A marine laboratory needs a torpedo-shaped autonomous underwater vehicle that can also hover, for trials of path following, station keeping and docking.
We would build it in small numbers and deliver each one on its own assembly stand.

1. Five a year. It is a middle-priced product: cost matters, but less than getting the vehicle back.
2. Work in the sea down to 60 m, and in fresh-water basins.
3. Cruise at 2.5 knots; run for six hours of mixed work on a charge.
4. Move sideways and vertically, turn and pitch while standing still; hold position against half a knot from the side.
5. Carry 3 kg of payload in the bow. Float slightly light, and within 5 degrees of level, with or without it.
6. Stay within 10 degrees of upright at full thrust ahead.
7. At most 2.4 m long and 350 mm wide; at most 600 mm high on the stand.
8. At most 100 kg with the stand, carried by four people at no more than 250 N each.
9. Satellite position and 2.4 GHz radio at the surface; an acoustic link at 24 to 32 kHz under water; measured speed over the bottom.
10. Switch, charge and read out data without opening the hull. Hovering propulsion units must be exchangeable from outside.
11. Surface by itself if the computer fails. Water inside must raise an alarm and bring it up.
12. On the stand, both ends can be drawn off in line for work inside.
13. We have a general workshop for machining, welding, sheet work and plastics printing, with outside suppliers for castings, mouldings, extrusions, coatings and electronics.

**Design reasoning**

## What hovering and 60 m ask for

Sixty metres of water is 0.6 MPa. Half a knot from the side on a body of about 0.43 m² gives 0.5 × 1025 × 0.257² × 0.43 × 1.2 = 17 N. At 2.5 knots a 200 mm body, with a cautious drag coefficient of 1, needs 0.5 × 1025 × 1.29² × 0.0314 = 27 N. Four carriers at 250 N lift 102 kg.

## Choosing the layout

| Choice | Taken | Weighed | Why it loses |
|---|---|---|---|
| Hovering | four tunnel thrusters, a sway and a heave one near each end | one of each amidships | no turning or pitching moment at rest |
| | | thrusters on outriggers | 350 mm leaves 75 mm beside a 200 mm hull; our propeller is 107 mm |
| Hull diameter | 200 mm | 230 mm | displaces about 74 litres, so 76 kg afloat; with some 21 kg of stand, nearly the whole 100 kg |
| Main tube | aluminium, 4 mm wall | PVC, 4 mm wall | buckles near 0.16 MPa, at 16 m |
| Tunnel motors | flooded, no shaft seal | dry | four more running seals at 6 bar |
| Stern motor | dry, one face seal | flooded | up to 160 N of thrust on water-lubricated bearings |

The sway thrusters stand 1,374 mm apart and the heave thrusters 1,122 mm. With 24 N each, they turn the hull with 33 N m and pitch it with 27 N m.

## A hull that comes apart in sections

The main tube is 636 mm long, with 576 mm between the spigots that support it. The usual short-cylinder formula, 2.42 E (t/D)^2.5 / [(1−ν²)^0.75 (L/D − 0.45√(t/D))], gives 3.8 MPa for a 4 mm wall on a 196 mm mean diameter: six times the working pressure. At the weld in the middle the hoop stress is 0.6 × 100 / 4 = 15 MPa; welded 6061 yields at about 80 MPa or more.

Eight seams share one joint: a 30 mm spigot with two O-rings in a 190.5 mm bore, and six radial M4 screws outside the seals. The thread holes are blind, so the sea stops there. The cord is squeezed (3.5 − 2.75) / 3.5 = 21%. Bulkhead and collar meet separately, on a face seal.

## Tunnels through dry space

Each thruster section is crossed by two 114.3 mm tubes, 11.7 mm apart. The sea is inside them, so pressure puts them in tension: 0.6 × 55 / 2.1 = 16 MPa. Fore and aft sections are one design turned end for end.

A 38 mm pod sits in a three-armed spider at one mouth. Its frameless motor is potted, and runs flooded on ceramic bearings. The propeller has 1.5 mm of tip clearance. The lead loops outside to a plug in a pocket, so pod and lead come out together: spinner and propeller off, plug and ring nut undone, pod out through the propeller's mouth. The price is a loop that stands up to 79 mm outside the hull.

## Ahead thrust, and the torque that comes with it

| Axis | Needed | Available at rated torque |
|---|---|---|
| Sway, two | 17 N together, about 10 N on the aft one | 24 N each at 0.3 N m, 1,500 rpm |
| Heave, two | 6 N together to hold depth | 24 N each at 0.3 N m |
| Surge | 27 N | about 90 N standing still, at 1.6 N m, 960 rpm |

The thrusts are estimates. All drives are direct, so there are no reducers. The pod motors are 60 W units and give 0.3 × 157 = 47 W; the stern motor is a 200 W unit and gives 1.6 × 101 = 161 W.

The stern shaft's thrust goes into a matched pair of 7001 angular-contact bearings in the motor cover. At peak they see 160 N, plus 0.6 × 113 = 68 N of water pressure on the shaft. At the weakest section that carries torque, the 4 mm hole for the propeller's pin, 2.8 N m gives about 2800 / (π × 12³ / 16 − 4 × 12² / 6) = 12 MPa.

Behind the seal, a slinger throws any weep into a chamber. Drains lead it under the bearing and the stator to a leak probe.

Propeller torque would also roll a slim hull. With payload the righting moment is about 6.9 N m times the sine of the heel, so 2.8 N m alone would heel it 24 degrees. Thirteen fixed vanes in the duct, behind the propeller, should return about four fifths of that torque.

## Light, level and upright

The hull displaces about 55.8 litres, 57.2 kg of sea water, and the vehicle is estimated at 56.6 kg. It is therefore 0.6 kg light. Batteries and steel trays lie low, over four sliding keel weights of 1.26 kg. Three 1 kg bow plates come out for the payload. Shims of 50 g set the rest. In fresh water one aft keel weight comes out.

## Power, leads and getting home

Two packs of 25.2 V and 30 Ah hold 1.5 kWh: six hours at 250 W, or three at the full 500 W. Motor drivers sit on aluminium webs that the sea cools. Most power leads run along one side of the rack and most signal leads along the other. Leads across a joint have 200 mm of slack, to be plugged in with it open.

A contactor feeds the drives only while the computer's heartbeat comes. If it stops, 6 N of buoyancy lifts the hull at about 0.15 m/s: seven minutes from 60 m. On a leak the contactor stays in, and both heave thrusters drive up with 48 N.

## Making five a year

No tooling pays at this volume, so shapes suit bar, tube, plate and printers.

| Pieces | Material | Process | What it asks of the shape |
|---|---|---|---|
| Thruster shells, main tube, mast section, ring, band, bulkhead, collar | aluminium 6061-T6 | turned | seal faces of shells and mast section cut after welding; main tube in two halves, longer than our lathe takes |
| Tunnels | 6061-T6 | sawn, ends milled | follow the hull's round |
| Spiders, lead pockets, pad | 6061-T6 | milled, welded in | corner radii for the cutter |
| Pods, caps, nuts, plugs; motor housing and cover | 6061-T6 | turned | room for hard anodising on close fits |
| Shafts | stainless 316 | turned | reliefs behind threads |
| Nose, tail cone, duct | acetal | turned | stiff walls |
| Mast | PVC | turned | lets radio through |
| Fins, stern propeller, vane ring | ASA | filament printed | solid, so the sea can't crush them |
| Tunnel propellers | resin | printed | |
| Rack discs, upper trays | 6061-T6 | laser-cut | tabs and slots |
| Battery trays, keel weights | stainless 316 | laser-cut, then milled; sawn | not magnetic, for the compass |
| Stand beams | aluminium 6063-T6 | sawn profile | slots take the nuts |
| Saddles, straps | acetal | routed | |

Motors, bearings, seals, batteries, electronic units, sensors and fasteners are bought; the circuit boards are made outside to our layout. Wetted aluminium is hard anodised and, but for the spinners, painted. Hull sections, pods and stern motor housing are bonded to a 47 g zinc anode: 29 Ah / 0.010 A = 2,900 hours afloat.

## Assembly and the stand

The rack is built on four tie rods from the mast section. Plastic runners stand 2 mm proud of its discs, so the main tube slides over it without scoring the seal bore. Then come the band, the after body and the bow, each plugged in at an open joint. A vacuum test follows.

The stand has two beams with guide bars, four sliding saddles and four handles. Levers lock the end saddles. Before the stern comes off, the second saddle is slid aft under the part that stays.

## Check against the brief

- Volume: suits these processes. Cost: not costed; bought parts, outside work and our hours are to be priced before release.
- 60 m: main tube met, 3.8 against 0.6 MPa in buckling and 15 against 80 MPa at its weld. The sections with openings, the acetal ends and the mast are to be pressure tested.
- 2.5 knots and six hours: to be tested. Six hours needs an average of 250 W or less.
- Hovering: all directions provided; the aft sway thruster, which carries most, has 24 N against about 10 N on paper, to be tested.
- Payload, buoyancy and level: estimated within 2 degrees, to be tested afloat in salt and fresh water.
- Upright ahead: estimated 5 degrees at peak with payload, to be tested. Astern the vanes do little; full rated torque would heel it about 13 degrees, so astern thrust is held to half.
- Size: met. 2,134 mm long of 2,400, 302 mm wide over the lead loops of 350, 541 mm high of 600. The loops and pod tails can snag, and the model has no guard for them yet; one must be designed before release, within the 24 mm that the width leaves on each side.
- Mass: about 78 kg by the estimates above, of 100 kg. The budget of 87 kg meets the limit too, with 213 N a handle if shared evenly; one reaches 250 N if the centre of mass lies 150 mm fore or aft of the handles' middle. To be weighed at each handle.
- Satellite position, radio, acoustic link and bottom speed: fitted; reception and range to be tested.
- Outside switch, charging, data and pod exchange: met. A rotary switch and an 8-pole connector for charge and Ethernet sit on the pad by the mast; pods come out through their tunnels.
- Leak alarm: six probes report water to the safety board; how the computer passes it on to the crew, by modem and radio, is still to be worked out.
- Coming up: provided for a failed computer, to be tested. Missed for a leak: only the heave thrusters answer it, and 0.6 litres of water use up the 0.6 kg of buoyancy, so a leak together with dead drives would lose the vehicle. Before release for the sea it must get a drop weight, in place of inside ballast, that lets go on a leak without computer or drives. Still to be worked out are its mass, from the water that can come in before it surfaces; its place, clear of tunnels, bottom log and saddles; its release, with the circuit and the lead through the hull; and trim and righting moment with the weight on and gone. The model doesn't have this drop weight.
- Drawing off the ends: aft met for plugs and motor drivers, with about 150 mm of travel, or 120 mm clear of the spigot. Batteries and boards need the bow off and the main tube slid forward. Forward met for the same: the bow slides 67 mm forward and the rest of the hull, on the other three saddles, 150 mm aft. The seam so opens by 67 + 150 = 217 mm, or 187 mm clear of the 30 mm spigot; the leads are unplugged before their 200 mm of slack runs out.

design.py (build123d, millimetres) builds the pieces and their assembly, and ends with product, the parts list, where each made piece names the folder of its shop programs. Its other words: bodies: what moves as one, the first standing still; joins: how the copies of a body hold; joints: a tree, each at 0 in the pose drawn; cables: drawn only; order: each copy with the way it comes from, and how far; show: about six seconds of the product at work; yearly: how many are made in a year; spec: the ratings, loads, sizes and flows of such a product; drives: what moves each axis; tools: tool points with their payload; balances: it walks, flies, swims or balances. Part 1 of 4:

FILE: design.py
"""Hovering autonomous underwater vehicle with four tunnel thrusters and a ducted stern propeller, on its assembly stand."""

from math import asin, atan, cos, degrees, pi, radians, sin, sqrt, tan

from build123d import *


# ---------------------------------------------------------------- holes and screws
PITCH = {3: 0.5, 4: 0.7, 5: 0.8, 6: 1.0, 8: 1.25, 10: 1.5, 20: 1.5}
CORE = {3: 2.5, 4: 3.3, 5: 4.2, 6: 5.0, 8: 6.8, 10: 8.5, 20: 18.5}
CLEAR = {3: 3.4, 4: 4.5, 5: 5.5, 6: 6.6, 8: 9.0}
CAP_HEAD = {3: 5.5, 4: 7.0, 5: 8.5, 6: 10.0}  # ISO 4762
SUNK_HEAD = 2.24  # ISO 10642: head over thread diameter
SUNK = 0.2  # countersunk heads lie this far under the face
EDGE = 0.4  # broken edges
FIT = 0.02  # radial play of pilots and bonded seats
PRESS = 0.004  # radial interference of a pressed bearing ring: k5 on the shaft, M7 in the seat
COAT = 0.015  # room for hard anodising on each face of a close fit or fine thread: half of its 25 um grows outward
SLIDE = 0.15  # radial play of sealed spigots, of which hard anodising takes 0.025
DOWN = (Align.CENTER, Align.CENTER, Align.MAX)
UP = (Align.CENTER, Align.CENTER, Align.MIN)
AFT = Rot(0, 90, 0)  # turns z to +x
AHEAD = Rot(0, -90, 0)  # turns z to -x
UNDER = Rot(180, 0, 0)
ACROSS = Plane.YZ.location  # a flat piece that stands across the hull


def plain(d, depth):
    return {"d": d, "depth": depth}


def clear(m, depth):
    return plain(CLEAR[m], depth)


def sunk(m, depth):
    return {**clear(m, depth), "countersink": round(SUNK_HEAD * m + 2 * SUNK, 2)}


def tapped(m, screw):
    """A blind thread for a screw that enters so far."""
    return {"d": CORE[m], "depth": round(screw + 3.3 * PITCH[m], 1), "tap": m, "tap_depth": round(screw + 1.6 * PITCH[m], 1)}


def tapped_through(m, wall):
    return {"d": CORE[m], "depth": wall + 4 * PITCH[m], "tap": m, "tap_depth": wall + 2.2 * PITCH[m]}


def at(places, hole):
    return [(place, hole) for place in places]


def radial(x, angle, r):
    """A place on a round piece that lies along x, facing outward; the angle counts from the top toward -y."""
    return Rot(angle, 0, 0) * Pos(x, 0, r)


def dimples(stations, angles, r):
    return at([radial(x, a, r) for x in stations for a in angles], plain(3, 1))


def circle_of(count, r, start=0):
    return [Rot(0, 0, start + 360 * k / count) * Pos(r, 0, 0) for k in range(count)]


def mirrored(path, x):
    return [(x - a, r) for a, r in reversed(path)]


def corners(x, y):
    return [Pos(a, b, 0) for a in (-x, x) for b in (-y, y)]


# ---------------------------------------------------------------- hull
HULL_R = 100
AXIS_Z = 224
NOSE_L, SHELL_L, BAND_L, TUBE_L, MIDSHIP_L, BULKHEAD_L, COLLAR_L, RING_L, CONE_L = 172, 264, 120, 636, 184, 16, 36, 38, 293
BAND_X = NOSE_L + SHELL_L
TUBE_X = BAND_X + BAND_L
MIDSHIP_X = TUBE_X + TUBE_L
BULKHEAD_X = MIDSHIP_X + MIDSHIP_L
COLLAR_X = BULKHEAD_X + BULKHEAD_L
SHELL_X = COLLAR_X + COLLAR_L
RING_X = SHELL_X + SHELL_L
CONE_X = RING_X + RING_L

SEAL_R = 95.25  # H8 seal bore of every hull joint
SPIGOT_R, SPIGOT_L, SOCKET_L = SEAL_R - SLIDE, 30, 31
SPIGOT_BORE_R, SPIGOT_LAND, SPIGOT_THIN_R = 82, 12, 88  # thick under the screws, thin under the O-rings
MOUTH_R, LEAD_IN = 96.5, 4  # a ramp of 17 degrees that starts outside the fitted O-rings, which stand at 96
NOTCH_W, NOTCH_L, NOTCH_R, NOTCH_FLOOR = 20, 2.5, 5, 96  # for two screwdrivers that part a joint, over and under each shoulder
GLAND_R, GLAND_W, GLANDS = 92.5, 4.8, (13, 20.5)  # for AS568-263 O-rings 183.7 x 3.53, from the shoulder
JOINT_SCREW_X, JOINT_SCREW_L, JOINT_ANGLES = 7, 12, range(0, 360, 60)
BOND_ANGLES = (0, 180)  # these two screws of a joint sit in bare countersinks and threads, and bond its sections to each other
# Each joint: the station of its seam, and the way that its spigot points
JOINTS = [(NOSE_L, -1), (BAND_X, 1), (TUBE_X, 1), (MIDSHIP_X, -1), (BULKHEAD_X, -1), (SHELL_X, -1), (RING_X, 1), (CONE_X, 1)]

RIM = [(0, HULL_R - EDGE), (EDGE, HULL_R)]
SPIGOT = [(-SPIGOT_L, SPIGOT_R - 0.8), (3 - SPIGOT_L, SPIGOT_R), (0, SPIGOT_R), *RIM]
SPIGOT_BORE = [(-SPIGOT_L, SPIGOT_THIN_R + 1), (1 - SPIGOT_L, SPIGOT_THIN_R), (-SPIGOT_LAND, SPIGOT_THIN_R), (-SPIGOT_LAND, SPIGOT_BORE_R)]
SOCKET = [(0, MOUTH_R), (LEAD_IN, SEAL_R), (SOCKET_L, SEAL_R)]


def spigot_glands(x, way):
    """Start, width and root radius of a spigot's two O-ring grooves."""
    return [(x + way * (g + GLAND_W / 2) - GLAND_W / 2, GLAND_W, GLAND_R) for g in GLANDS]


def joint_places(x, way, r, angles=JOINT_ANGLES):
    return [radial(x + way * JOINT_SCREW_X, a, r) for a in angles]


def spigot_holes(x, way):
    return at(joint_places(x, way, SPIGOT_R), tapped(4, JOINT_SCREW_L + SUNK - HULL_R + SPIGOT_R))


def socket_holes(x, way):
    """Countersunk outside, and chamfered inside, where the O-rings slide past."""
    return [*at(joint_places(x, way, HULL_R), sunk(4, 7)), *at([p * UNDER for p in joint_places(x, way, SEAL_R)], {**clear(4, 1), "countersink": 5.7})]


# Nose
NOSE_BORE_R, NOSE_FLAT_R, NOSE_SHOULDER_X, NOSE_SHOULDER_R = 88, 20, 74, 68
NOSE_PLATE_T, NOSE_PLATE_TOP, NOSE_PLATES = 20, -31, 3  # ballast of 1 kg a plate
SHIM_T, NOSE_SHIMS, TAIL_SHIMS = 1, 4, 10  # 50 g each, in the nose and in the tail ring, to set the buoyancy
DRAIN_W, DRAIN_R = 12, 66  # notch that lets bilge water through to the leak probes
NOSE_PLATE_SCREWS, NOSE_PLATE_SCREW_L = [Rot(0, 0, a) * Pos(0, -77, 0) for a in (-50, 50)], 80
NOSE_PLATE_HOLES = at([Pos(0, 0, NOSE_PLATE_T) * p for p in NOSE_PLATE_SCREWS], clear(6, NOSE_PLATE_T + 1))
NOSE_OUT = [(0, 0), (HULL_R, HULL_R, HULL_R), *mirrored(RIM, NOSE_L)]
NOSE_FLOOR = HULL_R - sqrt(NOSE_BORE_R**2 - NOSE_FLAT_R**2)
NOSE_IN = [
    (NOSE_FLOOR, 0), (NOSE_FLOOR, NOSE_FLAT_R), (HULL_R - sqrt(NOSE_BORE_R**2 - NOSE_SHOULDER_R**2), NOSE_SHOULDER_R, NOSE_BORE_R), (NOSE_SHOULDER_X, NOSE_SHOULDER_R),
    (NOSE_SHOULDER_X, NOSE_BORE_R), (NOSE_L - SOCKET_L, NOSE_BORE_R), *mirrored(SOCKET, NOSE_L),
]
SONAR_X, SONAR_Z, SONAR_L, SONAR_W, SONAR_H, SONAR_R = 133, 98, 26, 42, 25, 4
SONAR_SCREWS, SONAR_SEAT = [Pos(0, y, 0) for y in (-14, 14)], 4
SONAR_AT = Pos(SONAR_X, 0, SONAR_Z)
NOSE_DIMPLES_X, NOSE_DIMPLE_ANGLES = (125, 146), (60, 300)
NOSE_HOLES = [
    *socket_holes(NOSE_L, -1), (SONAR_AT, plain(6, 12)), *at([SONAR_AT * p for p in SONAR_SCREWS], tapped(3, 6)),
    *at([Pos(NOSE_SHOULDER_X, 0, 0) * ACROSS * p for p in NOSE_PLATE_SCREWS], tapped(6, NOSE_PLATE_SCREW_L - NOSE_PLATES * NOSE_PLATE_T)),
    *dimples(NOSE_DIMPLES_X, NOSE_DIMPLE_ANGLES, HULL_R),
]

# Thruster section, from its inboard shoulder; the fore one is turned end for end
HEAVE_X, SWAY_X = 65, 191
TUNNEL_D, TUNNEL_WALL, WELD_GAP = 114.3, 2.1, 0.15  # 4 inch pipe, schedule 5
TUNNEL_R = TUNNEL_D / 2 - TUNNEL_WALL
WELD_STOCK = 1  # left on spigots and sockets, which are turned to size after welding
SHELL_BORE_R, SHELL_STEP = 96, 6
POCKET_OFFSET, POCKET_W, POCKET_WALL, POCKET_R, POCKET_RIM = 84, 30, 2.5, 6, 98.5
POCKET_FLOOR, POCKET_BACK = 78, 68  # from the hull's axis
PEG_OFFSET = 102
SHELL_OUT = [*SPIGOT, *mirrored(SPIGOT, SHELL_L)]
SHELL_HALF_IN = [*SPIGOT_BORE, (SHELL_STEP, SPIGOT_BORE_R), (SHELL_STEP, SHELL_BORE_R)]
SHELL_IN = [*SHELL_HALF_IN, *mirrored(SHELL_HALF_IN, SHELL_L)]
SHELL_GLANDS = [*spigot_glands(0, -1), *spigot_glands(SHELL_L, 1)]
SHELL_HOLES = [*spigot_holes(0, -1), *spigot_holes(SHELL_L, 1), *dimples([SWAY_X - PEG_OFFSET], [90], HULL_R)]
# A thruster's frame: x toward its propeller, y along the hull toward its lead pocket
HEAVE_AT = Plane((HEAVE_X, 0, 0), x_dir=(0, 0, 1), z_dir=(0, 1, 0)).location
SWAY_AT = Plane((SWAY_X, 0, 0), x_dir=(0, 1, 0), z_dir=(0, 0, 1)).location
POCKET_AT = Pos(0, POCKET_OFFSET, 0) * AHEAD

# Webs of band and bulkhead, which cool the motor drivers, and where the leads of bow and stern plug in
DRIVER, DRIVER_PITCH = (56, 32, 12), 36
MODEM, HUB, HUB_Z = (56, 32, 16), (52, 16, 10), 64
SLOT_Y, SLOT_L, SLOT_W = 46, 64, 24  # cable ways
BAND_WEB = (108, 114)
BULKHEAD_WEB, BOSS_R, BOSS_PLAY = (9, 19), 65, 0.1
FLANGE_EAR = 4  # from the end of a bought unit to its screws


def facing_ahead(x, z):
    return Plane((x, 0, z), x_dir=(0, -1, 0), z_dir=(-1, 0, 0)).location


def ears(unit):
    return [Pos(side * (unit[0] / 2 - FLANGE_EAR), 0, 0) for side in (-1, 1)]


BAND_DRIVERS = [facing_ahead(BAND_WEB[0], z) for z in (DRIVER_PITCH, -DRIVER_PITCH)]
BULKHEAD_DRIVERS = [facing_ahead(BULKHEAD_WEB[0], z) for z in (0, -DRIVER_PITCH, DRIVER_PITCH)]
MODEM_AT, BAND_HUB, BULKHEAD_HUB = facing_ahead(BAND_WEB[0], 0), facing_ahead(BAND_WEB[0], HUB_Z), facing_ahead(BULKHEAD_WEB[0], HUB_Z)
BAND_UNITS = [*[(place, DRIVER) for place in BAND_DRIVERS], (MODEM_AT, MODEM), (BAND_HUB, HUB)]
BAND_OUT = [*RIM, *mirrored(SPIGOT, BAND_L)]
BAND_FRONT_IN = [*SOCKET[:2], (BAND_WEB[0], SEAL_R), (BAND_WEB[0], 0)]
BAND_BACK_IN = [(BAND_WEB[1], 0), (BAND_WEB[1], SPIGOT_BORE_R), *mirrored(SPIGOT_BORE, BAND_L)]
BAND_HOLES = [*socket_holes(0, 1), *spigot_holes(BAND_L, 1), *at([place * e for place, unit in BAND_UNITS for e in ears(unit)], tapped_through(3, BAND_WEB[1] - BAND_WEB[0]))]

COLLAR_FLANGE, COLLAR_SCREWS = 5.5, circle_of(6, 74)
FACE_GLAND_R, FACE_GLAND_W, FACE_GLAND_DEPTH = 87.75, 3.4, 1.95  # for an O-ring 173 x 2.5
BULKHEAD_OUT = [*SPIGOT, *mirrored(RIM, BULKHEAD_L), (BULKHEAD_L, BOSS_R - BOSS_PLAY), (BULKHEAD_WEB[1] - 0.6, BOSS_R - BOSS_PLAY), (BULKHEAD_WEB[1], BOSS_R - BOSS_PLAY - 0.6)]
BULKHEAD_IN = [*SPIGOT_BORE, (BULKHEAD_WEB[0], SPIGOT_BORE_R), (BULKHEAD_WEB[0], 0)]
BULKHEAD_HOLES = [
    *spigot_holes(0, -1), *dimples([BULKHEAD_L / 2], JOINT_ANGLES, HULL_R),
    *at([BULKHEAD_HUB * e for e in ears(HUB)], tapped_through(3, BULKHEAD_L - BULKHEAD_WEB[0])),
    *at([Pos(BULKHEAD_L, 0, 0) * ACROSS * p for p in COLLAR_SCREWS], tapped_through(4, BULKHEAD_L - BULKHEAD_WEB[0])),
    *at([d * e for d in BULKHEAD_DRIVERS for e in ears(DRIVER)], tapped(3, 6)),
]
COLLAR_OUT = [*RIM, *mirrored(RIM, COLLAR_L)]
COLLAR_IN = [(0, BOSS_R + 0.6), (0.6, BOSS_R), (COLLAR_FLANGE, BOSS_R), (COLLAR_FLANGE, SEAL_R), *mirrored(SOCKET[:2], COLLAR_L)]
COLLAR_HOLES = [*socket_holes(COLLAR_L, -1), *at([AHEAD * Rot(0, 0, 90) * p for p in COLLAR_SCREWS], clear(4, COLLAR_FLANGE + 1))]
RING_SEAT_X, RING_FLANGE_R = RING_L + SPIGOT_LAND, 70  # flange for the trim shims
RING_OUT = [*RIM, *mirrored(SPIGOT, RING_L)]
RING_FRONT_IN = [*SOCKET, (SOCKET_L, SPIGOT_THIN_R), (RING_L, SPIGOT_THIN_R), (RING_L, RING_FLANGE_R)]
RING_BACK_IN = [(RING_SEAT_X, RING_FLANGE_R), *mirrored(SPIGOT_BORE[:-1], RING_L)]
RING_EARTH_AT = Pos(RING_SEAT_X, 0, 0) * ACROSS * Rot(0, 0, 30) * Pos(0, 79, 0)  # for the lead that bonds the stern motor's housing
EARTH_TAB_T, EARTH_TAB_W, EARTH_TAB_RUN, EARTH_TAB_H, EARTH_TAB_EYE = 0.8, 6.3, 7, 9, 4  # blade to DIN 46244
RING_HOLES = [
    *socket_holes(0, 1), *spigot_holes(RING_L, 1), (RING_EARTH_AT, tapped_through(4, SPIGOT_LAND)),
    *at([Pos(RING_SEAT_X, 0, 0) * ACROSS * p for p in NOSE_PLATE_SCREWS], tapped_through(6, SPIGOT_LAND)),
]

# Main tube, from a socket's mouth
TUBE_HALF_L = TUBE_L / 2  # longer than the lathe takes, so two turned halves are butt-welded, far from the seals, and dressed flush
TUBE_WALL, TUBE_LAND = 4, 130  # the seal bore runs on as a land for the rack's front disc; behind it there is room for the weld's root
TUBE_OUT = [*RIM, (TUBE_HALF_L, HULL_R)]
TUBE_IN = [*SOCKET[:2], (TUBE_LAND, SEAL_R), (TUBE_LAND + LEAD_IN, HULL_R - TUBE_WALL), (TUBE_HALF_L, HULL_R - TUBE_WALL)]
TUBE_HOLES = socket_holes(0, 1)

# Mast section, pad and mast
MIDSHIP_BORE_R, MIDSHIP_CORE_R, MIDSHIP_STEP = 79, 75, 6
MIDSHIP_BAY_R, MIDSHIP_RISE = 86, 8  # the bay is bored above the axis, so that the metal lies low
MIDSHIP_SEAM = (17, 0.5, HULL_R - 0.3)
PAD_X, PAD_L, PAD_W, PAD_TOP = 92, 136, 62, 109
PAD_FOOT = sqrt(HULL_R**2 - (PAD_W / 2) ** 2)
MAST_AT, SERVICE_AT = Pos((PAD_L - PAD_W) / 2, 0, 0), Pos(-45, 0, 0)
SWITCH_AT, DEPTH_AT = Pos(-12, 14, 0), Pos(-20, -16, 0)
VENT_AT = Pos(-3, -5, 0)
SMALL_PORTS = [SWITCH_AT, DEPTH_AT, VENT_AT]
STEM_L = 20  # threaded stems of the pad's fittings
PAD_AT = Pos(PAD_X, 0, PAD_TOP)
PAD_PEGS, PAD_PEG_DROP = (-34, 27), 6
MAST_R, MAST_H, MAST_FLANGE, MAST_NECK, MAST_SCREWS = 15.5, 208, 9, 5, circle_of(4, 25)
MAST_SPIGOT_R, MAST_SPIGOT_L, MAST_BORE_R, MAST_BORE_TOP = 13, 8, 9, 160
MAST_GLAND = (-5.5, 2.65, 11.45)  # for an O-ring 22.5 x 2
MAST_OUT = [
    (-MAST_SPIGOT_L, MAST_SPIGOT_R - 0.6), (1.5 - MAST_SPIGOT_L, MAST_SPIGOT_R - 0.05), (0, MAST_SPIGOT_R - 0.05), (0, PAD_W / 2),
    (MAST_FLANGE - 1, PAD_W / 2), (MAST_FLANGE, PAD_W / 2 - 1), (MAST_FLANGE, MAST_R + MAST_NECK), (MAST_FLANGE + MAST_NECK, MAST_R, -MAST_NECK),
    (MAST_H - MAST_R, MAST_R), (MAST_H, 0, MAST_R),
]
MAST_HOLES = at([AHEAD * p for p in MAST_SCREWS], clear(3, MAST_FLANGE + 1))
PAD_THREADS = [
    (SERVICE_AT, {**tapped_through(20, PAD_TOP - HULL_R + 1), "pitch": PITCH[20]}),
    *at(SMALL_PORTS, tapped_through(10, PAD_TOP - HULL_R + 2)),
    *at([MAST_AT * p for p in MAST_SCREWS], tapped(3, 5)),
]
PAD_PEG_HOLES = at([Rot(0, 0, turn) * Pos(x * cos(radians(turn)), -PAD_W / 2, -PAD_PEG_DROP) * Rot(90, 0, 0) for x in PAD_PEGS for turn in (0, 180)], plain(4, 3))
LOG_SEAT_D, LOG_Z, LOG_D, LOG_H = 100, -87, 74, 16
LOG_SCREWS, LOG_SEAT = corners(20, 20), 10
LOG_AT = Pos(PAD_X, 0, LOG_Z) * UNDER
TIE_ROD_R, TIE_ROD_ANGLES = 85.5, (66, 138)  # from the top: over and under the batteries, which slide out sideways
TIE_RODS = [Rot(0, 0, side * a) * Pos(0, TIE_ROD_R, 0) for side in (1, -1) for a in TIE_ROD_ANGLES]
ANODE_X, ANODE_D, ANODE_H, ANODE_SEAT_D, ANODE_SCREW_L = 24, 30, 10, 31, 16  # flush in the underside, on a bare seat
ANODE_AT = radial(ANODE_X, 180, HULL_R - ANODE_H)
MIDSHIP_OUT = [*SPIGOT, *mirrored(RIM, MIDSHIP_L)]
MIDSHIP_IN = [
    (-SPIGOT_L, MIDSHIP_BORE_R + 1), (1 - SPIGOT_L, MIDSHIP_BORE_R), (MIDSHIP_STEP + 1, MIDSHIP_BORE_R), (MIDSHIP_STEP + 1, MIDSHIP_CORE_R), (MIDSHIP_L - SOCKET_L, MIDSHIP_CORE_R),
    *mirrored(SOCKET, MIDSHIP_L),
]
MIDSHIP_PORTS = [  # tapped in one with the pad, after welding
    (MAST_AT, plain(16, 12)),
    *[(p, {**tapped(m, STEM_L + HULL_R - PAD_TOP), "depth": 18, "pitch": PITCH[m]}) for m, places in ((20, [SERVICE_AT]), (10, SMALL_PORTS)) for p in places],
]
MIDSHIP_HOLES = [
    *spigot_holes(0, -1), *socket_holes(MIDSHIP_L, -1),
    *[(Pos(PAD_X, 0, HULL_R) * p, hole) for p, hole in MIDSHIP_PORTS], (ANODE_AT, tapped(4, ANODE_SCREW_L + SUNK - ANODE_H)),
    (LOG_AT, plain(12, 12)), *at([LOG_AT * p for p in LOG_SCREWS], tapped(4, 6)),
    *at([facing_ahead(-SPIGOT_L, 0) * p for p in TIE_RODS], tapped(6, 11)),
]

# ---------------------------------------------------------------- tunnel thruster, along x from the hull's axis
POD_R, POD_TAIL_R, POD_THREAD_R, POD_SEAT_R = 19, 15, 16, 16.5
POD_TAIL, POD_SHOULDER, POD_NOSE = -104, -58, 36
SPIDER_L, ARM_T, ARM_ANGLES, MILL_R = 25, 3.5, (0, 120, 240), 5.5
SPIDER_X = POD_SHOULDER - SPIDER_L
POD_NUT_L, POD_NUT_FLATS, PLUG_FLANGE = 9, 36, 3
FINE = 1.0  # pitch of the pod's threads M27, M32 and M34
THREAD_PLAY = 0.05  # on their pitch diameter
THREAD_UNDER = THREAD_PLAY + 2 * 4 * COAT  # the outside threads are cut so far under size, crest too, for the play and for the coats of both halves
PLUG_THREAD_R, CAP_THREAD_R, FINE_DEPTH, THREAD_L = 13.5, 17, 0.5, 9
POD_BEARING, POD_BEARINGS = (8, 16, 5), (-35, 20)  # 688
POD_STATOR, POD_STATOR_X = (18, 32, 45), -27  # bore, outside, length
POD_ROTOR, POD_ROTOR_X = (10, 17, 40), -24
POD_WALL_X, POD_PASS_R = -42, 6.5
POD_BORE_R = POD_STATOR[1] / 2 + FIT + COAT  # takes the bonded stator and the cap's pilot
COATED_FIT = FIT + 2 * COAT  # radial play of two faces that are both hard anodised
# The lead's jacket runs unbroken from the stator's potting through the wall, and bends to the axis in a recess behind it
LEAD_D, POD_LEAD_D, POD_LEAD_Y, POD_LEAD_BENDS = 6, 6.5, 12.5, (-49, -65)
POD_RECESS = (POD_WALL_X - 13, 13, 16)
POD_RELIEF = (SPIDER_X + 1, 2, POD_THREAD_R - 0.8)
POD_OUT = [
    (POD_TAIL, POD_TAIL_R), (SPIDER_X - POD_NUT_L, POD_TAIL_R), (SPIDER_X - POD_NUT_L + 1, POD_THREAD_R), (sum(POD_RELIEF[:2]), POD_THREAD_R),
    (sum(POD_RELIEF[:2]) + 1, POD_SEAT_R - COATED_FIT), (POD_SHOULDER, POD_SEAT_R - COATED_FIT), (POD_SHOULDER, POD_R - EDGE), (POD_SHOULDER + EDGE, POD_R), (POD_NOSE, POD_R),
]
POD_TAIL_IN = [(POD_TAIL, PLUG_THREAD_R), (POD_TAIL + THREAD_L + 1, PLUG_THREAD_R), (POD_TAIL + THREAD_L + 1, PLUG_THREAD_R - FINE_DEPTH), (POD_WALL_X, PLUG_THREAD_R - FINE_DEPTH)]
POD_NOSE_IN = [
    (POD_WALL_X, POD_PASS_R), (POD_BEARINGS[0], POD_PASS_R), (POD_BEARINGS[0], POD_BEARING[1] / 2), (POD_STATOR_X - 0.3, POD_BEARING[1] / 2), (POD_STATOR_X, POD_BEARING[1] / 2 + 0.3),
    (POD_STATOR_X, POD_BORE_R), (POD_NOSE - 13, POD_BORE_R), (POD_NOSE - 12.5, CAP_THREAD_R - FINE_DEPTH),
    (POD_NOSE - THREAD_L - 1, CAP_THREAD_R - FINE_DEPTH), (POD_NOSE - THREAD_L - 1, CAP_THREAD_R), (POD_NOSE, CAP_THREAD_R),
]
POD_HOLES = [(Pos(POD_STATOR_X, POD_LEAD_Y, 0) * AFT, plain(POD_LEAD_D, POD_STATOR_X - POD_WALL_X + 1))]
CAP_END, CAP_END_R, CAP_PILOT_R = 44, 12, POD_BORE_R - COATED_FIT
CAP_RELIEF = (POD_NOSE - 2, 2, CAP_THREAD_R - 0.8)
CAP_OUT = [
    (POD_BEARINGS[1], CAP_PILOT_R - 0.5), (POD_BEARINGS[1] + 0.5, CAP_PILOT_R), (POD_NOSE - THREAD_L, CAP_PILOT_R), (POD_NOSE - THREAD_L + 1, CAP_THREAD_R),
    (POD_NOSE, CAP_THREAD_R), (POD_NOSE, POD_R), (POD_NOSE + 4, POD_R), (CAP_END, CAP_END_R),
]
CAP_FLOOR = POD_BEARINGS[1] + POD_BEARING[2]
CAP_SEAT_R = POD_BEARING[1] / 2 - PRESS
CAP_IN = [(POD_BEARINGS[1], CAP_SEAT_R + 0.3), (POD_BEARINGS[1] + 0.3, CAP_SEAT_R), (CAP_FLOOR, CAP_SEAT_R), (CAP_FLOOR, POD_PASS_R), (CAP_END, POD_PASS_R)]
NUT_OUT = [(0, POD_R - 0.6), (0.6, POD_R), (POD_NUT_L - EDGE, POD_R), (POD_NUT_L, POD_R - EDGE)]
PLUG_RELIEF = (0, 2, PLUG_THREAD_R - 0.8)
PLUG_OUT = [(-PLUG_FLANGE, POD_TAIL_R - EDGE), (EDGE - PLUG_FLANGE, POD_TAIL_R), (0, POD_TAIL_R), (0, PLUG_THREAD_R), (THREAD_L - 2, PLUG_THREAD_R), (THREAD_L - 1, PLUG_THREAD_R - 1)]
PLUG_HOLES = at([Pos(-PLUG_FLANGE, 0, 0) * AHEAD * p for p in circle_of(2, 10)], plain(2.5, 12))  # for the pin spanner; they flood the motor
PROP_HUB, PROP_HUB_R, PROP_X, PROP_R, PROP_PITCH = (46, 72), 12, 60, 53.5, 90
PROP_BLADES = [(7, 18, 4.4), (23, 32, 3.8), (39, 46, 3.2), (55, 60, 2.6)]  # radius, chord, thickness
BLADE_EDGE = 1.2
POD_PIN, POD_PIN_X = (3, 16), 49
PIN_PLAY = 0.3  # of a hub on its drive pin: the nut seats on the shaft, and doesn't crush the plastic
SPINNER_R, SPINNER_L, SPINNER_THREAD = 11, 23, 10
SPINNER_SOCKET, SPINNER_PILOT = (6.1, 5.5), (6.2, 6.5)  # across and deep: in the tip, for a 6 mm hex key that comes straight down the tunnel
POD_SHAFT_RELIEF = (PROP_HUB[1], 2, 2.3)
POD_SHAFT_SHOULDER = POD_BEARINGS[0] + POD_BEARING[2]
POD_SHAFT_STEP = POD_BEARINGS[1] - 0.2  # short of the front bearing, so that screwing the cap home loads no ball
POD_SHAFT_OUT = [
    (POD_BEARINGS[0] - 1, 3.5), (POD_BEARINGS[0] - 0.5, 4 - FIT), (POD_SHAFT_SHOULDER, 4 - FIT), (POD_SHAFT_SHOULDER, POD_ROTOR[0] / 2 - FIT), (POD_SHAFT_STEP, POD_ROTOR[0] / 2 - FIT),
    (POD_SHAFT_STEP, 4 - FIT), (PROP_HUB[1] - 0.5, 4 - FIT), (PROP_HUB[1], 3.7), (PROP_HUB[1], 3),
    (PROP_HUB[1] + SPINNER_THREAD - 0.7, 3), (PROP_HUB[1] + SPINNER_THREAD, 2.3),
]
POD_SHAFT_HOLES = [(Pos(POD_PIN_X, 0, 4), {"d": 2.8, "depth": 10, "ream": POD_PIN[0] - 0.02})]
SPINNER_OUT = [(0, SPINNER_R - EDGE), (EDGE, SPINNER_R), (SPINNER_L - SPINNER_R, SPINNER_R), (SPINNER_L, 0, SPINNER_R)]
SPINNER_HOLE = tapped(6, SPINNER_THREAD)
PENETRATOR_H, PENETRATOR_STEM, SMALL_GLAND = 14, 12, (6.5, 1.95, 1.15)  # gland: radius, width and depth for an O-ring 11.5 x 1.5
PENETRATOR_R, LEAD_PLUG_R, LEAD_PLUG_TOP = 5, 6.5, 25  # from the pocket's floor

# ---------------------------------------------------------------- tail, along x from the cone's mouth
CONE_STRAIGHT, CONE_ARCS, CONE_KNEE = 30, (770, 295), 14  # two tangent arcs, which meet at this slope
KNEE_X = CONE_STRAIGHT + CONE_ARCS[0] * sin(radians(CONE_KNEE))
TAIL_L = 314


def cone_r(x):
    if x <= KNEE_X:
        return HULL_R - CONE_ARCS[0] * (1 - cos(asin((x - CONE_STRAIGHT) / CONE_ARCS[0])))
    return cone_r(KNEE_X) - CONE_ARCS[1] * (cos(radians(CONE_KNEE)) - cos(asin(sin(radians(CONE_KNEE)) + (x - KNEE_X) / CONE_ARCS[1])))


MOTOR_X, HOUSING_R, CONE_STEP_R, CONE_MOUTH_R = 207, 42, 57, 89
CONE_OUT = [*RIM, (CONE_STRAIGHT, HULL_R), (KNEE_X, cone_r(KNEE_X), CONE_ARCS[0]), (CONE_L, cone_r(CONE_L), CONE_ARCS[1])]
CONE_FRONT_IN = [*SOCKET, (SOCKET_L, CONE_MOUTH_R), (SOCKET_L + 77, CONE_MOUTH_R - 7), (MOTOR_X - 18, CONE_STEP_R + 12)]
CONE_BACK_IN = [(MOTOR_X - 18, CONE_STEP_R), (MOTOR_X, CONE_STEP_R), (MOTOR_X, HOUSING_R), (CONE_L - 2, HOUSING_R), (CONE_L, HOUSING_R + 0.7)]
FIN_ANGLES, STAY_ANGLES = (45, 135, 225, 315), (0, 90, 180, 270)
FIN_TIP_R, FIN_ROOT_R = 128, 55
FIN_TIP, FIN_ROOT = (68, 277, 31), (18, 269, 34)  # leading edge, trailing edge, thickness
FIN_NOSE, FIN_TAIL_T = 0.25, 3  # share of the chord ahead of the thickest place; trailing edge
FIN_SCREWS_X, FIN_SEAT, FIN_SCREW_L = (108, 156, 204), 22, 30
FIN_FRAME = Rot(0, 0, 45)  # a fin lies along the diagonal of the printer's bed
FIN_DIMPLES = [Pos(x, y, 0) for x in (224, 252) for y in (-3.5, 3.5)]
FIN_HOLE, CONE_DIMPLE_X = (215, 0, 85), 285
PYLON_X, PYLON_L, PYLON_W, PYLON_FLOOR = 244, 46, 14, 58
STAY_X, STAY_R, STAY_T, STAY_SCREWS_X, STAY_SEAT, STAY_NOSE_R = 225, 93, 12, (234, 258), 7, 5
TONGUE_L, TONGUE_T, TONGUE_SCREW_X = 23, 8, 14
DUCT_X, DUCT_L, DUCT_R, THROAT_R = 318, 86, 108, 87
DUCT_CROWN, DUCT_WAIST = (8, DUCT_R), (64, 100)
DUCT_OUT = [(0, 103), (*DUCT_CROWN, 9), DUCT_WAIST, (76, 93, -22), (DUCT_L - 2, 92.5), (DUCT_L, 90.5, 2)]
# Straight vanes behind the propeller take the swirl out of its jet, and so hand its torque back to the hull
VANES, VANE_X, VANE_T, VANE_HUB = 13, 60, 3, (21, 24)
VANE_SEAT_X, VANE_SEAT_R, VANE_SCREW_X = 54, 89.5, 62  # the ends of four screws in the duct peg the vanes' rim
VANE_RIM_OUT = [(VANE_SEAT_X, VANE_SEAT_R - 0.6), (VANE_SEAT_X + 0.5, VANE_SEAT_R - 0.1), (DUCT_L, VANE_SEAT_R - 0.1)]
VANE_RIM_IN = [(VANE_SEAT_X, THROAT_R), (VANE_SCREW_X + 4, THROAT_R), (DUCT_L, THROAT_R + 0.8)]
DUCT_IN = [(0, 99), (28, THROAT_R, -39), (VANE_SEAT_X, THROAT_R), (VANE_SEAT_X, VANE_SEAT_R), (DUCT_L, VANE_SEAT_R)]
DUCT_POCKET = (TONGUE_T + 0.3, STAY_T + TONGUE_T + 0.4, TONGUE_L + 0.5)


def duct_places(x, angles):
    """Screw seats on the duct's tapered outside."""
    r = DUCT_R - (x - DUCT_CROWN[0]) * (DUCT_R - DUCT_WAIST[1]) / (DUCT_WAIST[0] - DUCT_CROWN[0]) - 0.4
    return [radial(x, a, r) for a in angles]


TONGUE_PLACES, VANE_PLACES = duct_places(TONGUE_SCREW_X, STAY_ANGLES), duct_places(VANE_SCREW_X, FIN_ANGLES)
DUCT_HOLES = [*at(TONGUE_PLACES, sunk(4, 7)), *at(VANE_PLACES, sunk(4, 3)), *at(VANE_PLACES, tapped_through(4, DUCT_WAIST[1] - VANE_SEAT_R))]
VANE_RING_HOLES = at([radial(VANE_SCREW_X, a, VANE_SEAT_R) for a in FIN_ANGLES], plain(4.2, 3))
PYLON_HOLES = at([Pos(x - PYLON_X, 0, STAY_R - PYLON_FLOOR) for x in STAY_SCREWS_X], clear(4, STAY_R - PYLON_FLOOR + 1))
STAY_HOLES = [*at([Pos(x - STAY_X, 0, STAY_T) for x in STAY_SCREWS_X], clear(4, STAY_T + 1)), (Pos(DUCT_X + TONGUE_SCREW_X - STAY_X, 0, TONGUE_T), tapped_through(4, TONGUE_T))]

# Stern motor, along x from its housing's open end
HOUSING_L, HOUSING_SHOULDER = TAIL_L - MOTOR_X, CONE_L - MOTOR_X
STERN_STATOR, STERN_STATOR_X = (37, 66, 44), 8
STERN_ROTOR, STERN_ROTOR_X = (16, 36, 38), 11
STERN_BEARING, REAR_X = (12, 28, 8), 65  # the rear bearing floats in its seat
COVER_R, COVER_T, COVER_LIP = 53, 12, 6
# A matched pair of thrust bearings stands back to back in the cover: the nut clamps the inner rings, and the retainer the outer ones, which stand proud of their seat
THRUST_X = [-COVER_T - 0.3 + k * STERN_BEARING[2] for k in range(3)]  # its three faces
BEARING_NUT, BEARING_SHOULDER_R = (17, 21, 7.6), 11.5  # nut: face, outside, height
CLIP_X, CLIP_D, CLIP_T = REAR_X + STERN_BEARING[2], 11.5, 1  # DIN 471 for a shaft of 12
SEAL_X, SEAL_WALL, SEAL_SEAT, SEAL_HEAD = 87, 4, (13, 26, 6), (12, 22, 16)
SEAL_GRIP = 0.035  # of the seat's rubber cup and the head's bellows
HOUSING_GLANDS = [(x, 3.3, 40) for x in (66, 74)]  # for O-rings 79 x 2.5
COVER_LEAD_Z, COVER_LEAD_D = 25, 12  # the lead passes with its plug on
# A slinger throws a weep of the seal into a chamber of its own. From there it runs only downhill: by one hole under the bearing into a sump,
# and by a second under the stator and through the cover on to the combs of the leak probe
WEEP_CHAMBER, SUMP = (CLIP_X + 2, 7, 22), (REAR_X - 10, 7, 37.5)  # start, width and radius
SLINGER, SLINGER_X = (11.5, 26, 2), CLIP_X + 5  # free bore, outside and thickness: it is stretched 4 %, and passes the bearing's seat with the shaft
DRAIN_D, WEEP_Z, DRAIN_Z = 6, -19.5, -SUMP[2]
STATOR_END, HOUSING_BORE_R, MOTOR_ROOM_R, MOTOR_WALL_X = STERN_STATOR_X + STERN_STATOR[2], STERN_STATOR[1] / 2 + FIT + COAT, 29, REAR_X - 2
COVER_SCREWS = [Rot(0, 0, a) * Pos(37.5, 0, 0) for a in (0, 60, 120, 180, 230, 310)]  # uneven, so that the housing goes on only with its drain behind the cover's
CONE_SCREWS, RETAINER_SCREWS, COVER_EARTH = circle_of(2, 48), corners(13.5, 13.5), COVER_SCREWS[1]
RETAINER_W, RETAINER_T = 36, 4
HOUSING_OUT = [(0, HOUSING_R - 0.6), (1.5, HOUSING_R - SLIDE), (HOUSING_SHOULDER, HOUSING_R - SLIDE), (HOUSING_SHOULDER, cone_r(CONE_L)), (HOUSING_L, cone_r(TAIL_L), CONE_ARCS[1])]
HOUSING_FRONT_IN = [
    (0, HOUSING_BORE_R + 0.5), (0.5, HOUSING_BORE_R), (STATOR_END, HOUSING_BORE_R), (STATOR_END, MOTOR_ROOM_R), (MOTOR_WALL_X, MOTOR_ROOM_R),
    (MOTOR_WALL_X, STERN_BEARING[1] / 2 + 1), (REAR_X - 1, STERN_BEARING[1] / 2), (SEAL_X - SEAL_WALL, STERN_BEARING[1] / 2), (SEAL_X - SEAL_WALL, SEAL_SEAT[0] / 2),
]
HOUSING_BACK_IN = [(SEAL_X, SEAL_SEAT[0] / 2), (SEAL_X, SEAL_SEAT[1] / 2), (HOUSING_L - 2, SEAL_SEAT[1] / 2), (HOUSING_L, SEAL_SEAT[1] / 2 + 0.7)]
HOUSING_HOLES = [
    *at([facing_ahead(0, 0) * p for p in COVER_SCREWS], tapped(4, 8)),
    (facing_ahead(0, DRAIN_Z), plain(DRAIN_D, SUMP[0] + 4)), (facing_ahead(MOTOR_WALL_X, WEEP_Z), plain(DRAIN_D, WEEP_CHAMBER[0] - MOTOR_WALL_X + 2)),
]
COVER_OUT = [(-COVER_T, COVER_R - EDGE), (EDGE - COVER_T, COVER_R), (0, COVER_R), (0, STERN_STATOR[1] / 2), (COVER_LIP - 0.5, STERN_STATOR[1] / 2), (COVER_LIP, STERN_STATOR[1] / 2 - 0.5)]
COVER_IN = [(-COVER_T, STERN_BEARING[1] / 2 + EDGE), (EDGE - COVER_T, STERN_BEARING[1] / 2), (THRUST_X[2], STERN_BEARING[1] / 2), (THRUST_X[2], BEARING_SHOULDER_R), (COVER_LIP, BEARING_SHOULDER_R)]
COVER_HOLES = [
    *at([facing_ahead(-COVER_T, 0) * p for p in COVER_SCREWS + CONE_SCREWS], clear(4, COVER_T + 1)), *at([facing_ahead(-COVER_T, 0) * p for p in RETAINER_SCREWS], tapped(3, 6)),
    *[(facing_ahead(-COVER_T, z), plain(d, COVER_T + COVER_LIP + 1)) for z, d in ((COVER_LEAD_Z, COVER_LEAD_D), (DRAIN_Z, DRAIN_D))],
]
SCREW_HUB, SCREW_HUB_R, SCREW_X, SCREW_R, SCREW_PITCH = (SEAL_X + SEAL_SEAT[2] + SEAL_HEAD[2], 170), (31, 19), 150, THROAT_R - 1.5, 170
SCREW_BLADES = [(14, 30, 8), (40, 50, 6), (64, 68, 4.5), (87, 80, 3.2)]
STERN_PIN, STERN_PIN_X, STERN_THREAD = (4, 24), 113, 16
STERN_SHAFT_X, NUT_RELIEF = THRUST_X[0] - 9, (THRUST_X[0] - 0.5, 2, 5.2)
STERN_SHAFT_GROOVES = [(CLIP_X, CLIP_T + 0.1, CLIP_D / 2), (SCREW_HUB[1], 3, 3.9), NUT_RELIEF]
STERN_SHAFT_OUT = [
    (STERN_SHAFT_X, 5.3), (STERN_SHAFT_X + 0.7, 6), (NUT_RELIEF[0], 6), (THRUST_X[0], 6 + PRESS), (THRUST_X[2], 6 + PRESS), (THRUST_X[2], STERN_ROTOR[0] / 2 - FIT), (REAR_X, STERN_ROTOR[0] / 2 - FIT),
    (REAR_X, 6 + PRESS), (CLIP_X + 3, 6 + PRESS), (CLIP_X + 4, 6 - FIT), (SCREW_HUB[1] - 1, 6 - FIT), (SCREW_HUB[1], 5.7), (SCREW_HUB[1], 5),
    (SCREW_HUB[1] + STERN_THREAD - 1, 5), (SCREW_HUB[1] + STERN_THREAD, 4),
]
STERN_SHAFT_HOLES = [(Pos(STERN_PIN_X, 0, 6), {"d": 3.8, "depth": 14, "ream": STERN_PIN[0] - 0.02})]
CONE_HOLES = [
    *socket_holes(0, 1), *dimples([CONE_DIMPLE_X], FIN_ANGLES, cone_r(CONE_DIMPLE_X)),
    *[(radial(x, a, cone_r(x)), tapped(4, FIN_SCREW_L - FIN_SEAT)) for a in FIN_ANGLES for x in FIN_SCREWS_X],
    *at([radial(x, a, PYLON_FLOOR) for a in STAY_ANGLES for x in STAY_SCREWS_X], tapped(4, 8)),
    *at([facing_ahead(MOTOR_X, 0) * p for p in CONE_SCREWS], tapped(4, 8)),
]

# ---------------------------------------------------------------- rack
# The tie rods clamp spacers and aluminium discs into a stiff frame; a plastic tube over each spacer stands proud of the discs' rims, so that the main tube's seal bore slides only on plastic
SPACER, RUNNER, RUNNER_PLAY = (14, 3.5), (18, 1.8), 0.25  # outside and wall; the runner has room to grow at each end
DISC_R, DISC_T, BAY_L = TIE_ROD_R + SPACER[0] / 2, 6, 268
DISCS_X = [MIDSHIP_X - SPIGOT_L - DISC_T - k * (BAY_L + DISC_T) for k in range(3)]
BAYS_X = [x - BAY_L / 2 for x in DISCS_X[:2]]  # control bay, power bay
WINDOW_R, WINDOW_Z, BILGE_W, BILGE_R = 84, 39, 16, MIDSHIP_BORE_R - 3  # the bilge notch drains the mast section too
TRAY_T, TRAY_W, TRAY_TOPS = 4, 128, (-54, 31)
KEEL_T, KEEL_W = 8, 94  # the battery trays are of steel, and part of the keel
TABS_Y, TAB_W, TAB_PLAY = (36, -12), 18, 0.3  # staggered, so that the tabs of both bays go right through the middle disc
TIE_ROD_L = 576
BATTERY, BATTERY_SCREWS, BATTERY_PLUG_X = (250, 118, 76), corners(105, 40), 117
PLUG_HOLE_D = 22
# Two weights slide under each battery tray, on nuts that a channel keeps from turning; their screws are reached from below
WEIGHT, WEIGHT_PITCH, WEIGHT_SEAT, WEIGHT_GAP = (95, 70, 25), 60, 17.5, 4
WEIGHT_CHAMFER = 8  # along both lower edges, which so lie over 3 inside the runners
WEIGHT_TRIM = 3  # from the bay's middle, for level trim; they slide 36 each way from that middle
WEIGHT_SCREWS = [Pos(side * WEIGHT_PITCH / 2, 0, 0) for side in (-1, 1)]
THIN_NUT, CHANNEL_W, CHANNEL_DEPTH, CHANNEL_RUN = (10, 3.2), 10.3, 4, BAY_L - WEIGHT[0] + WEIGHT_PITCH  # nut: ISO 4035 M6
CONTACTOR, FUSE_BLOCK, CONVERTER, COMPUTER = (72, 36, 22), (76, 30, 18), (76, 40, 18), (126, 84, 22)
INERTIAL, RADIO = (60, 40, 24), (84, 50, 16)
CONTACTOR_AT, FUSE_BLOCK_AT = Pos(20, -15, 0) * Rot(0, 0, 90), Pos(68, -15, 0) * Rot(0, 0, 90)
CONVERTER_AT, COMPUTER_AT = Pos(-56, -32, 0), Pos(62, -8, 0)
BOARD_T, BOARD_CORNER, STANDOFF_L, STANDOFF_D = 1.6, 2, 10, 4.2
POWER_BOARD, POWER_BOARD_AT = (120, 80), Pos(-66, 0, 0)
SAFETY_BOARD, SAFETY_BOARD_AT = (80, 54), Pos(-52, 19, 0)
PROBE, PROBES_Z = (24, 14), dict(shell=-87, band=-86.5, bulkhead=-73.5, cover=-48)
BRANCHES_X, BRANCH_Y, INLET_AT, PRECHARGE_AT = (-44, -22, 0, 22, 44), 24, (40, -26), (-53, -14)
SAFETY_PLUGS = {
    "supply": (-26, -21), "coil": (-14, -21), "switch": (8, -21), "computer": (20, -21), "precharge in": (30, -10), "precharge out": (30, 13), "fore probes": (-14, 21), "aft probes": (14, 21),
}
PROBE_PLUG = (0, 2.5)
SHELF_L, SHELF_W, SHELF_T, SHELF_DROP, SHELF_TOP, SHELF_BEND = 128, 100, 3, 36, -6, 3
SHELF_SCREWS_Y, SHELF_SCREW_Z = (-32, 32), -20
INERTIAL_AT, RADIO_AT = Pos(36, 0, 0) * Rot(0, 0, 90), Pos(95, 0, 0) * Rot(0, 0, 90)

def board_holes(board):
    return corners(board[0] / 2 - 4.5, board[1] / 2 - 4.5)


def tray_holes(board, place, units):
    return [
        *at([place * p for p in board_holes(board)], {"d": 4.0, "depth": TRAY_T + 2, "ream": STANDOFF_D - 0.02}),
        *at([where * e for unit, where in units for e in ears(unit)], tapped_through(3, TRAY_T)),
    ]


POWER_TRAY_HOLES = tray_holes(POWER_BOARD, POWER_BOARD_AT, [(CONTACTOR, CONTACTOR_AT), (FUSE_BLOCK, FUSE_BLOCK_AT)])
CONTROL_TRAY_HOLES = tray_holes(SAFETY_BOARD, SAFETY_BOARD_AT, [(CONVERTER, CONVERTER_AT), (COMPUTER, COMPUTER_AT)])
BATTERY_TRAY_HOLES = at(BATTERY_SCREWS, clear(5, KEEL_T + 1))
WEIGHT_HOLES = at(WEIGHT_SCREWS, clear(6, WEIGHT_SEAT + 1))
DISC_HOLES = [*at([Pos(0, 0, DISC_T) * p for p in TIE_RODS], clear(6, DISC_T + 1)), *at([Pos(y, SHELF_SCREW_Z, DISC_T) for y in SHELF_SCREWS_Y], clear(4, DISC_T + 1))]
SHELF_FLANGE_HOLES = at([Pos(0, y, SHELF_SCREW_Z - SHELF_TOP) * AHEAD for y in SHELF_SCREWS_Y], clear(4, SHELF_T + 1))
SHELF_HOLES = at([where * e for unit, where in ((INERTIAL, INERTIAL_AT), (RADIO, RADIO_AT)) for e in ears(unit)], tapped_through(3, SHELF_T))

# ---------------------------------------------------------------- stand
STAND_X, STAND_L, RAIL_Y, PROFILE_W = 1000, 1930, 85, 40
T_SLOT = [(4.1, 20), (4.1, 15.7), (10, 15.7), (10, 13.8), (4, 7.8)]  # one side of a slot 8 of the 40 x 40 series
PROFILE_VOIDS, PROFILE_VOID_D = corners(14.7, 14.7), 6
RAIL_H, GUIDE_L, GUIDE_W, GUIDE_H = 15, 1900, 16, 8
STRIP_W, STRIP_T, GUIDE_PLAY = 10, 4, 0.2  # the guide bar lies on a narrower strip, and the carriages' lips reach under it
GUIDE_T = GUIDE_H - STRIP_T
STOP_SCREWS = [Pos(side * (GUIDE_L / 2 - 4), 14, RAIL_H) for side in (-1, 1)]  # their heads stop the carriages, behind the guide bar
RAIL_SCREWS_X = [k * 460 for k in range(-2, 3)]
HANDLES_X, HANDLE_L, HANDLE_PITCH, HANDLE_W, HANDLE_H, HANDLE_SEAT = (124, 1866), 132, 112, 22, 38, 6
CROSS_L = 2 * RAIL_Y - PROFILE_W
SADDLES_X, SADDLE_W = (175, 553, 1406, 1738), 40
CARRIAGE_L, CARRIAGE_H, CARRIAGE_GROOVE, LOCK_X = 100, 12, 7, 42
LOCK_Z = CARRIAGE_GROOVE - GUIDE_T / 2
CARRIAGE_Z = PROFILE_W + RAIL_H + GUIDE_H - CARRIAGE_GROOVE
SADDLE_FOOT = CARRIAGE_Z + CARRIAGE_H - AXIS_Z
SADDLE_R, STRAP_R, WEB_T, LEG_Y, EAR_Y, EAR_GAP, EAR_SCREW_Y = 110, 108, 8, 87, 130, 4, 121
FOOT_SCREWS_X, FOOT_SCREW_Y = (-11, 11), 99
LEVER_ANGLES = (0, -90, -42, -155)
LEVER_STUD = 16  # its tip bears on the guide bar while its shoulder is still 4 off the carriage
BEAM_HOLES = at([Pos(x - STAND_X, -PROFILE_W / 2, 0) * Rot(90, 0, 0) for x in HANDLES_X], clear(8, PROFILE_W + 1))
CROSS_HOLES = at([Pos(CROSS_L / 2, 0, 0) * AFT, Pos(-CROSS_L / 2, 0, 0) * AHEAD], tapped(8, 20))
RAIL_HOLES = [*at([Pos(x, 0, RAIL_H) for x in RAIL_SCREWS_X], clear(5, RAIL_H + 1)), *at(STOP_SCREWS, tapped_through(5, RAIL_H))]
STRIP_HOLES = at([Pos(x, 0, STRIP_T) for x in RAIL_SCREWS_X], clear(5, STRIP_T + 1))
GUIDE_HOLES = at([Pos(x, 0, GUIDE_T) for x in RAIL_SCREWS_X], sunk(5, GUIDE_T + 1))
LOCK_AT = Pos(LOCK_X, -PROFILE_W / 2, LOCK_Z) * Rot(90, 0, 0)
LOCK_REACH = (PROFILE_W - GUIDE_W) / 2
CARRIAGE_HOLES = [*at([Pos(x, RAIL_Y - FOOT_SCREW_Y, CARRIAGE_H) for x in FOOT_SCREWS_X], tapped_through(5, CARRIAGE_H)), (LOCK_AT, tapped_through(5, LOCK_REACH))]
SADDLE_HOLES = [
    *at([Pos(side * FOOT_SCREW_Y, SADDLE_FOOT, x) * Rot(90, 0, 0) for side in (-1, 1) for x in FOOT_SCREWS_X], clear(5, WEB_T + 1)),
    *at([Pos(side * EAR_SCREW_Y, -EAR_GAP, 0) * Rot(-90, 0, 0) for side in (-1, 1)], tapped_through(4, WEB_T)),
]
STRAP_HOLES = at([Pos(side * EAR_SCREW_Y, WEB_T, 0) * Rot(-90, 0, 0) for side in (-1, 1)], sunk(4, WEB_T + 1))


# ================================================================ features that several pieces share
def section(outside, inside=None):
    """Half section of a turned piece from points (x, r), x rising; a third number is the radius of the arc that leads there."""
    inside = inside or [(outside[0][0], 0), (outside[-1][0], 0)]
    with BuildSketch() as half:
        with BuildLine():
            for path in (outside, inside, [outside[0], inside[0]], [outside[-1][:2], inside[-1][:2]]):
                for a, b in zip(path, path[1:]):
                    if len(b) > 2:
                        RadiusArc(a[:2], b[:2], b[2])
                    elif a[:2] != b:
                        Line(a[:2], b)
        make_face()
    return half.sketch


def hollow(path):
    """Section of a blind recess that starts or ends on the axis."""
    wall = [p for p in path if p[1]]
    return section(wall)


def grooves(cuts):
    for x, width, root in cuts:
        revolve(section([(x, root + 6), (x + width, root + 6)], [(x, root), (x + width, root)]), Axis.X, mode=Mode.SUBTRACT)


def recesses(cuts):
    """Inside grooves: start, width and radius."""
    for x, width, r in cuts:
        revolve(section([(x, r), (x + width, r)]), Axis.X, mode=Mode.SUBTRACT)


def hole_section(hole):
    """A hole along x, from 1 over its mouth; threads are plain, at the major diameter."""
    r = hole.get("ream", hole["d"]) / 2
    if "tap" in hole:
        mouth = [(-1, hole["tap"] / 2), (hole["tap_depth"], hole["tap"] / 2), (hole["tap_depth"], r)]
    elif "countersink" in hole:
        mouth = [(-1, hole["countersink"] / 2 + 1), (hole["countersink"] / 2 - r, r)]
    else:
        mouth = [(-1, r)]
    return section([*mouth, (hole["depth"], r), (hole["depth"] + r / tan(radians(59)), 0)])


def drill(holes):
    for place, hole in holes:
        cut = place * AFT
        revolve(cut * hole_section(hole), Axis.X.located(cut), mode=Mode.SUBTRACT)


def cable_slots(x, depth):
    with BuildSketch(Plane.YZ.offset(x)) as slots:
        with Locations((-SLOT_Y, 0), (SLOT_Y, 0)):
            SlotOverall(SLOT_L, SLOT_W, rotation=90)
    extrude(slots.sketch, depth, mode=Mode.SUBTRACT)


def pry_notches(x, way):
    with BuildSketch(Plane.YZ.offset(x)) as notches:
        with Locations(*[(0, side * (NOTCH_FLOOR + NOTCH_R)) for side in (-1, 1)]):
            SlotOverall(NOTCH_W, 2 * NOTCH_R)
    extrude(notches.sketch, -way * NOTCH_L, mode=Mode.SUBTRACT)


def spanner_flats(across, x0, x1):
    with Locations(*[((x0 + x1) / 2, side * (across / 2 + 5), 0) for side in (-1, 1)]):
        Box(x1 - x0, 10, 2 * across, mode=Mode.SUBTRACT)


def blade_sections(rows, x, pitch):
    """Lens sections, alike ahead and astern, set to a constant pitch."""
    sections = []
    for r, chord, thickness in rows:
        with BuildSketch(Plane(radial(x, 0, r) * Rot(0, 0, 90 + degrees(atan(pitch / (2 * pi * r)))))) as one:
            with BuildLine():
                for side in (-1, 1):
                    end, edge = side * chord / 2, side * BLADE_EDGE / 2
                    ThreePointArc((-end, edge), (0, side * thickness / 2), (end, edge))
                    Line((end, edge), (end, -edge))
            make_face()
        sections.append(one.sketch)
    return sections


def blades(rows, x, pitch, count, tip):
    with BuildPart() as blade:
        loft(blade_sections(rows, x, pitch))
        with Locations(Pos(x, 0, 0) * AFT):
            Cylinder(tip, tip, mode=Mode.INTERSECT)
    with Locations(*[Rot(360 * k / count, 0, 0) for k in range(count)]):
        add(blade.part)


def pin_slot(start, x, pin):
    with Locations((start, 0, 0)):
        Box(x + pin[0] / 2 + PIN_PLAY - start, pin[0] + PIN_PLAY, pin[1] + 1.5, align=(Align.MIN, Align.CENTER, Align.CENTER), mode=Mode.SUBTRACT)


# ================================================================ hull
def make_nose():
    with BuildPart() as nose:
        revolve(section(NOSE_OUT, NOSE_IN), Axis.X)
        with BuildSketch(Plane(SONAR_AT)):
            RectangleRounded(SONAR_L + 0.4, SONAR_W + 0.4, SONAR_R)
        extrude(amount=5, mode=Mode.SUBTRACT)
        drill(NOSE_HOLES)
    return nose.part


def nose_plate_outline():
    with BuildSketch() as outline:
        Circle(NOSE_BORE_R - 0.5)
        with Locations((0, NOSE_PLATE_TOP)):
            Rectangle(2 * NOSE_BORE_R, 2 * NOSE_BORE_R, align=(Align.CENTER, Align.MAX), mode=Mode.INTERSECT)
        fillet(outline.vertices().group_by(Axis.Y)[-1], 4)
        with Locations((0, -NOSE_BORE_R)):
            SlotOverall(2 * (NOSE_BORE_R - DRAIN_R), DRAIN_W, rotation=90, mode=Mode.SUBTRACT)
    return outline.sketch


def make_nose_weight():
    with BuildPart() as weight:
        extrude(nose_plate_outline(), NOSE_PLATE_T)
        drill(NOSE_PLATE_HOLES)
    return weight.part


def make_trim_shim():
    with BuildPart() as shim:
        with BuildSketch():
            add(nose_plate_outline())
            with Locations(*NOSE_PLATE_SCREWS):
                Circle(CLEAR[6] / 2, mode=Mode.SUBTRACT)
        extrude(amount=SHIM_T)
    return shim.part


def make_thruster_shell():
    with BuildPart() as shell:
        revolve(section(SHELL_OUT, SHELL_IN), Axis.X)
        grooves(SHELL_GLANDS)
        pry_notches(0, -1)
        pry_notches(SHELL_L, 1)
        for frame in (HEAVE_AT, SWAY_AT):
            with Locations(frame * AFT):
                Cylinder(TUNNEL_R + TUNNEL_WALL + WELD_GAP, 3 * HULL_R, mode=Mode.SUBTRACT)
            with BuildSketch(Plane(frame * POCKET_AT).offset(POCKET_BACK)):
                RectangleRounded(POCKET_W + 2 * WELD_GAP, POCKET_W + 2 * WELD_GAP, POCKET_R + WELD_GAP)
            extrude(amount=HULL_R, mode=Mode.SUBTRACT)
        drill(SHELL_HOLES)
    return shell.part


def make_tunnel():
    with BuildPart() as tunnel:
        with BuildSketch(Plane.YZ):
            Circle(TUNNEL_R + TUNNEL_WALL)
            Circle(TUNNEL_R, mode=Mode.SUBTRACT)
        extrude(amount=HULL_R + 1, both=True)
        Cylinder(HULL_R, 3 * TUNNEL_R, rotation=(90, 0, 0), mode=Mode.INTERSECT)  # its ends follow the hull
    return tunnel.part
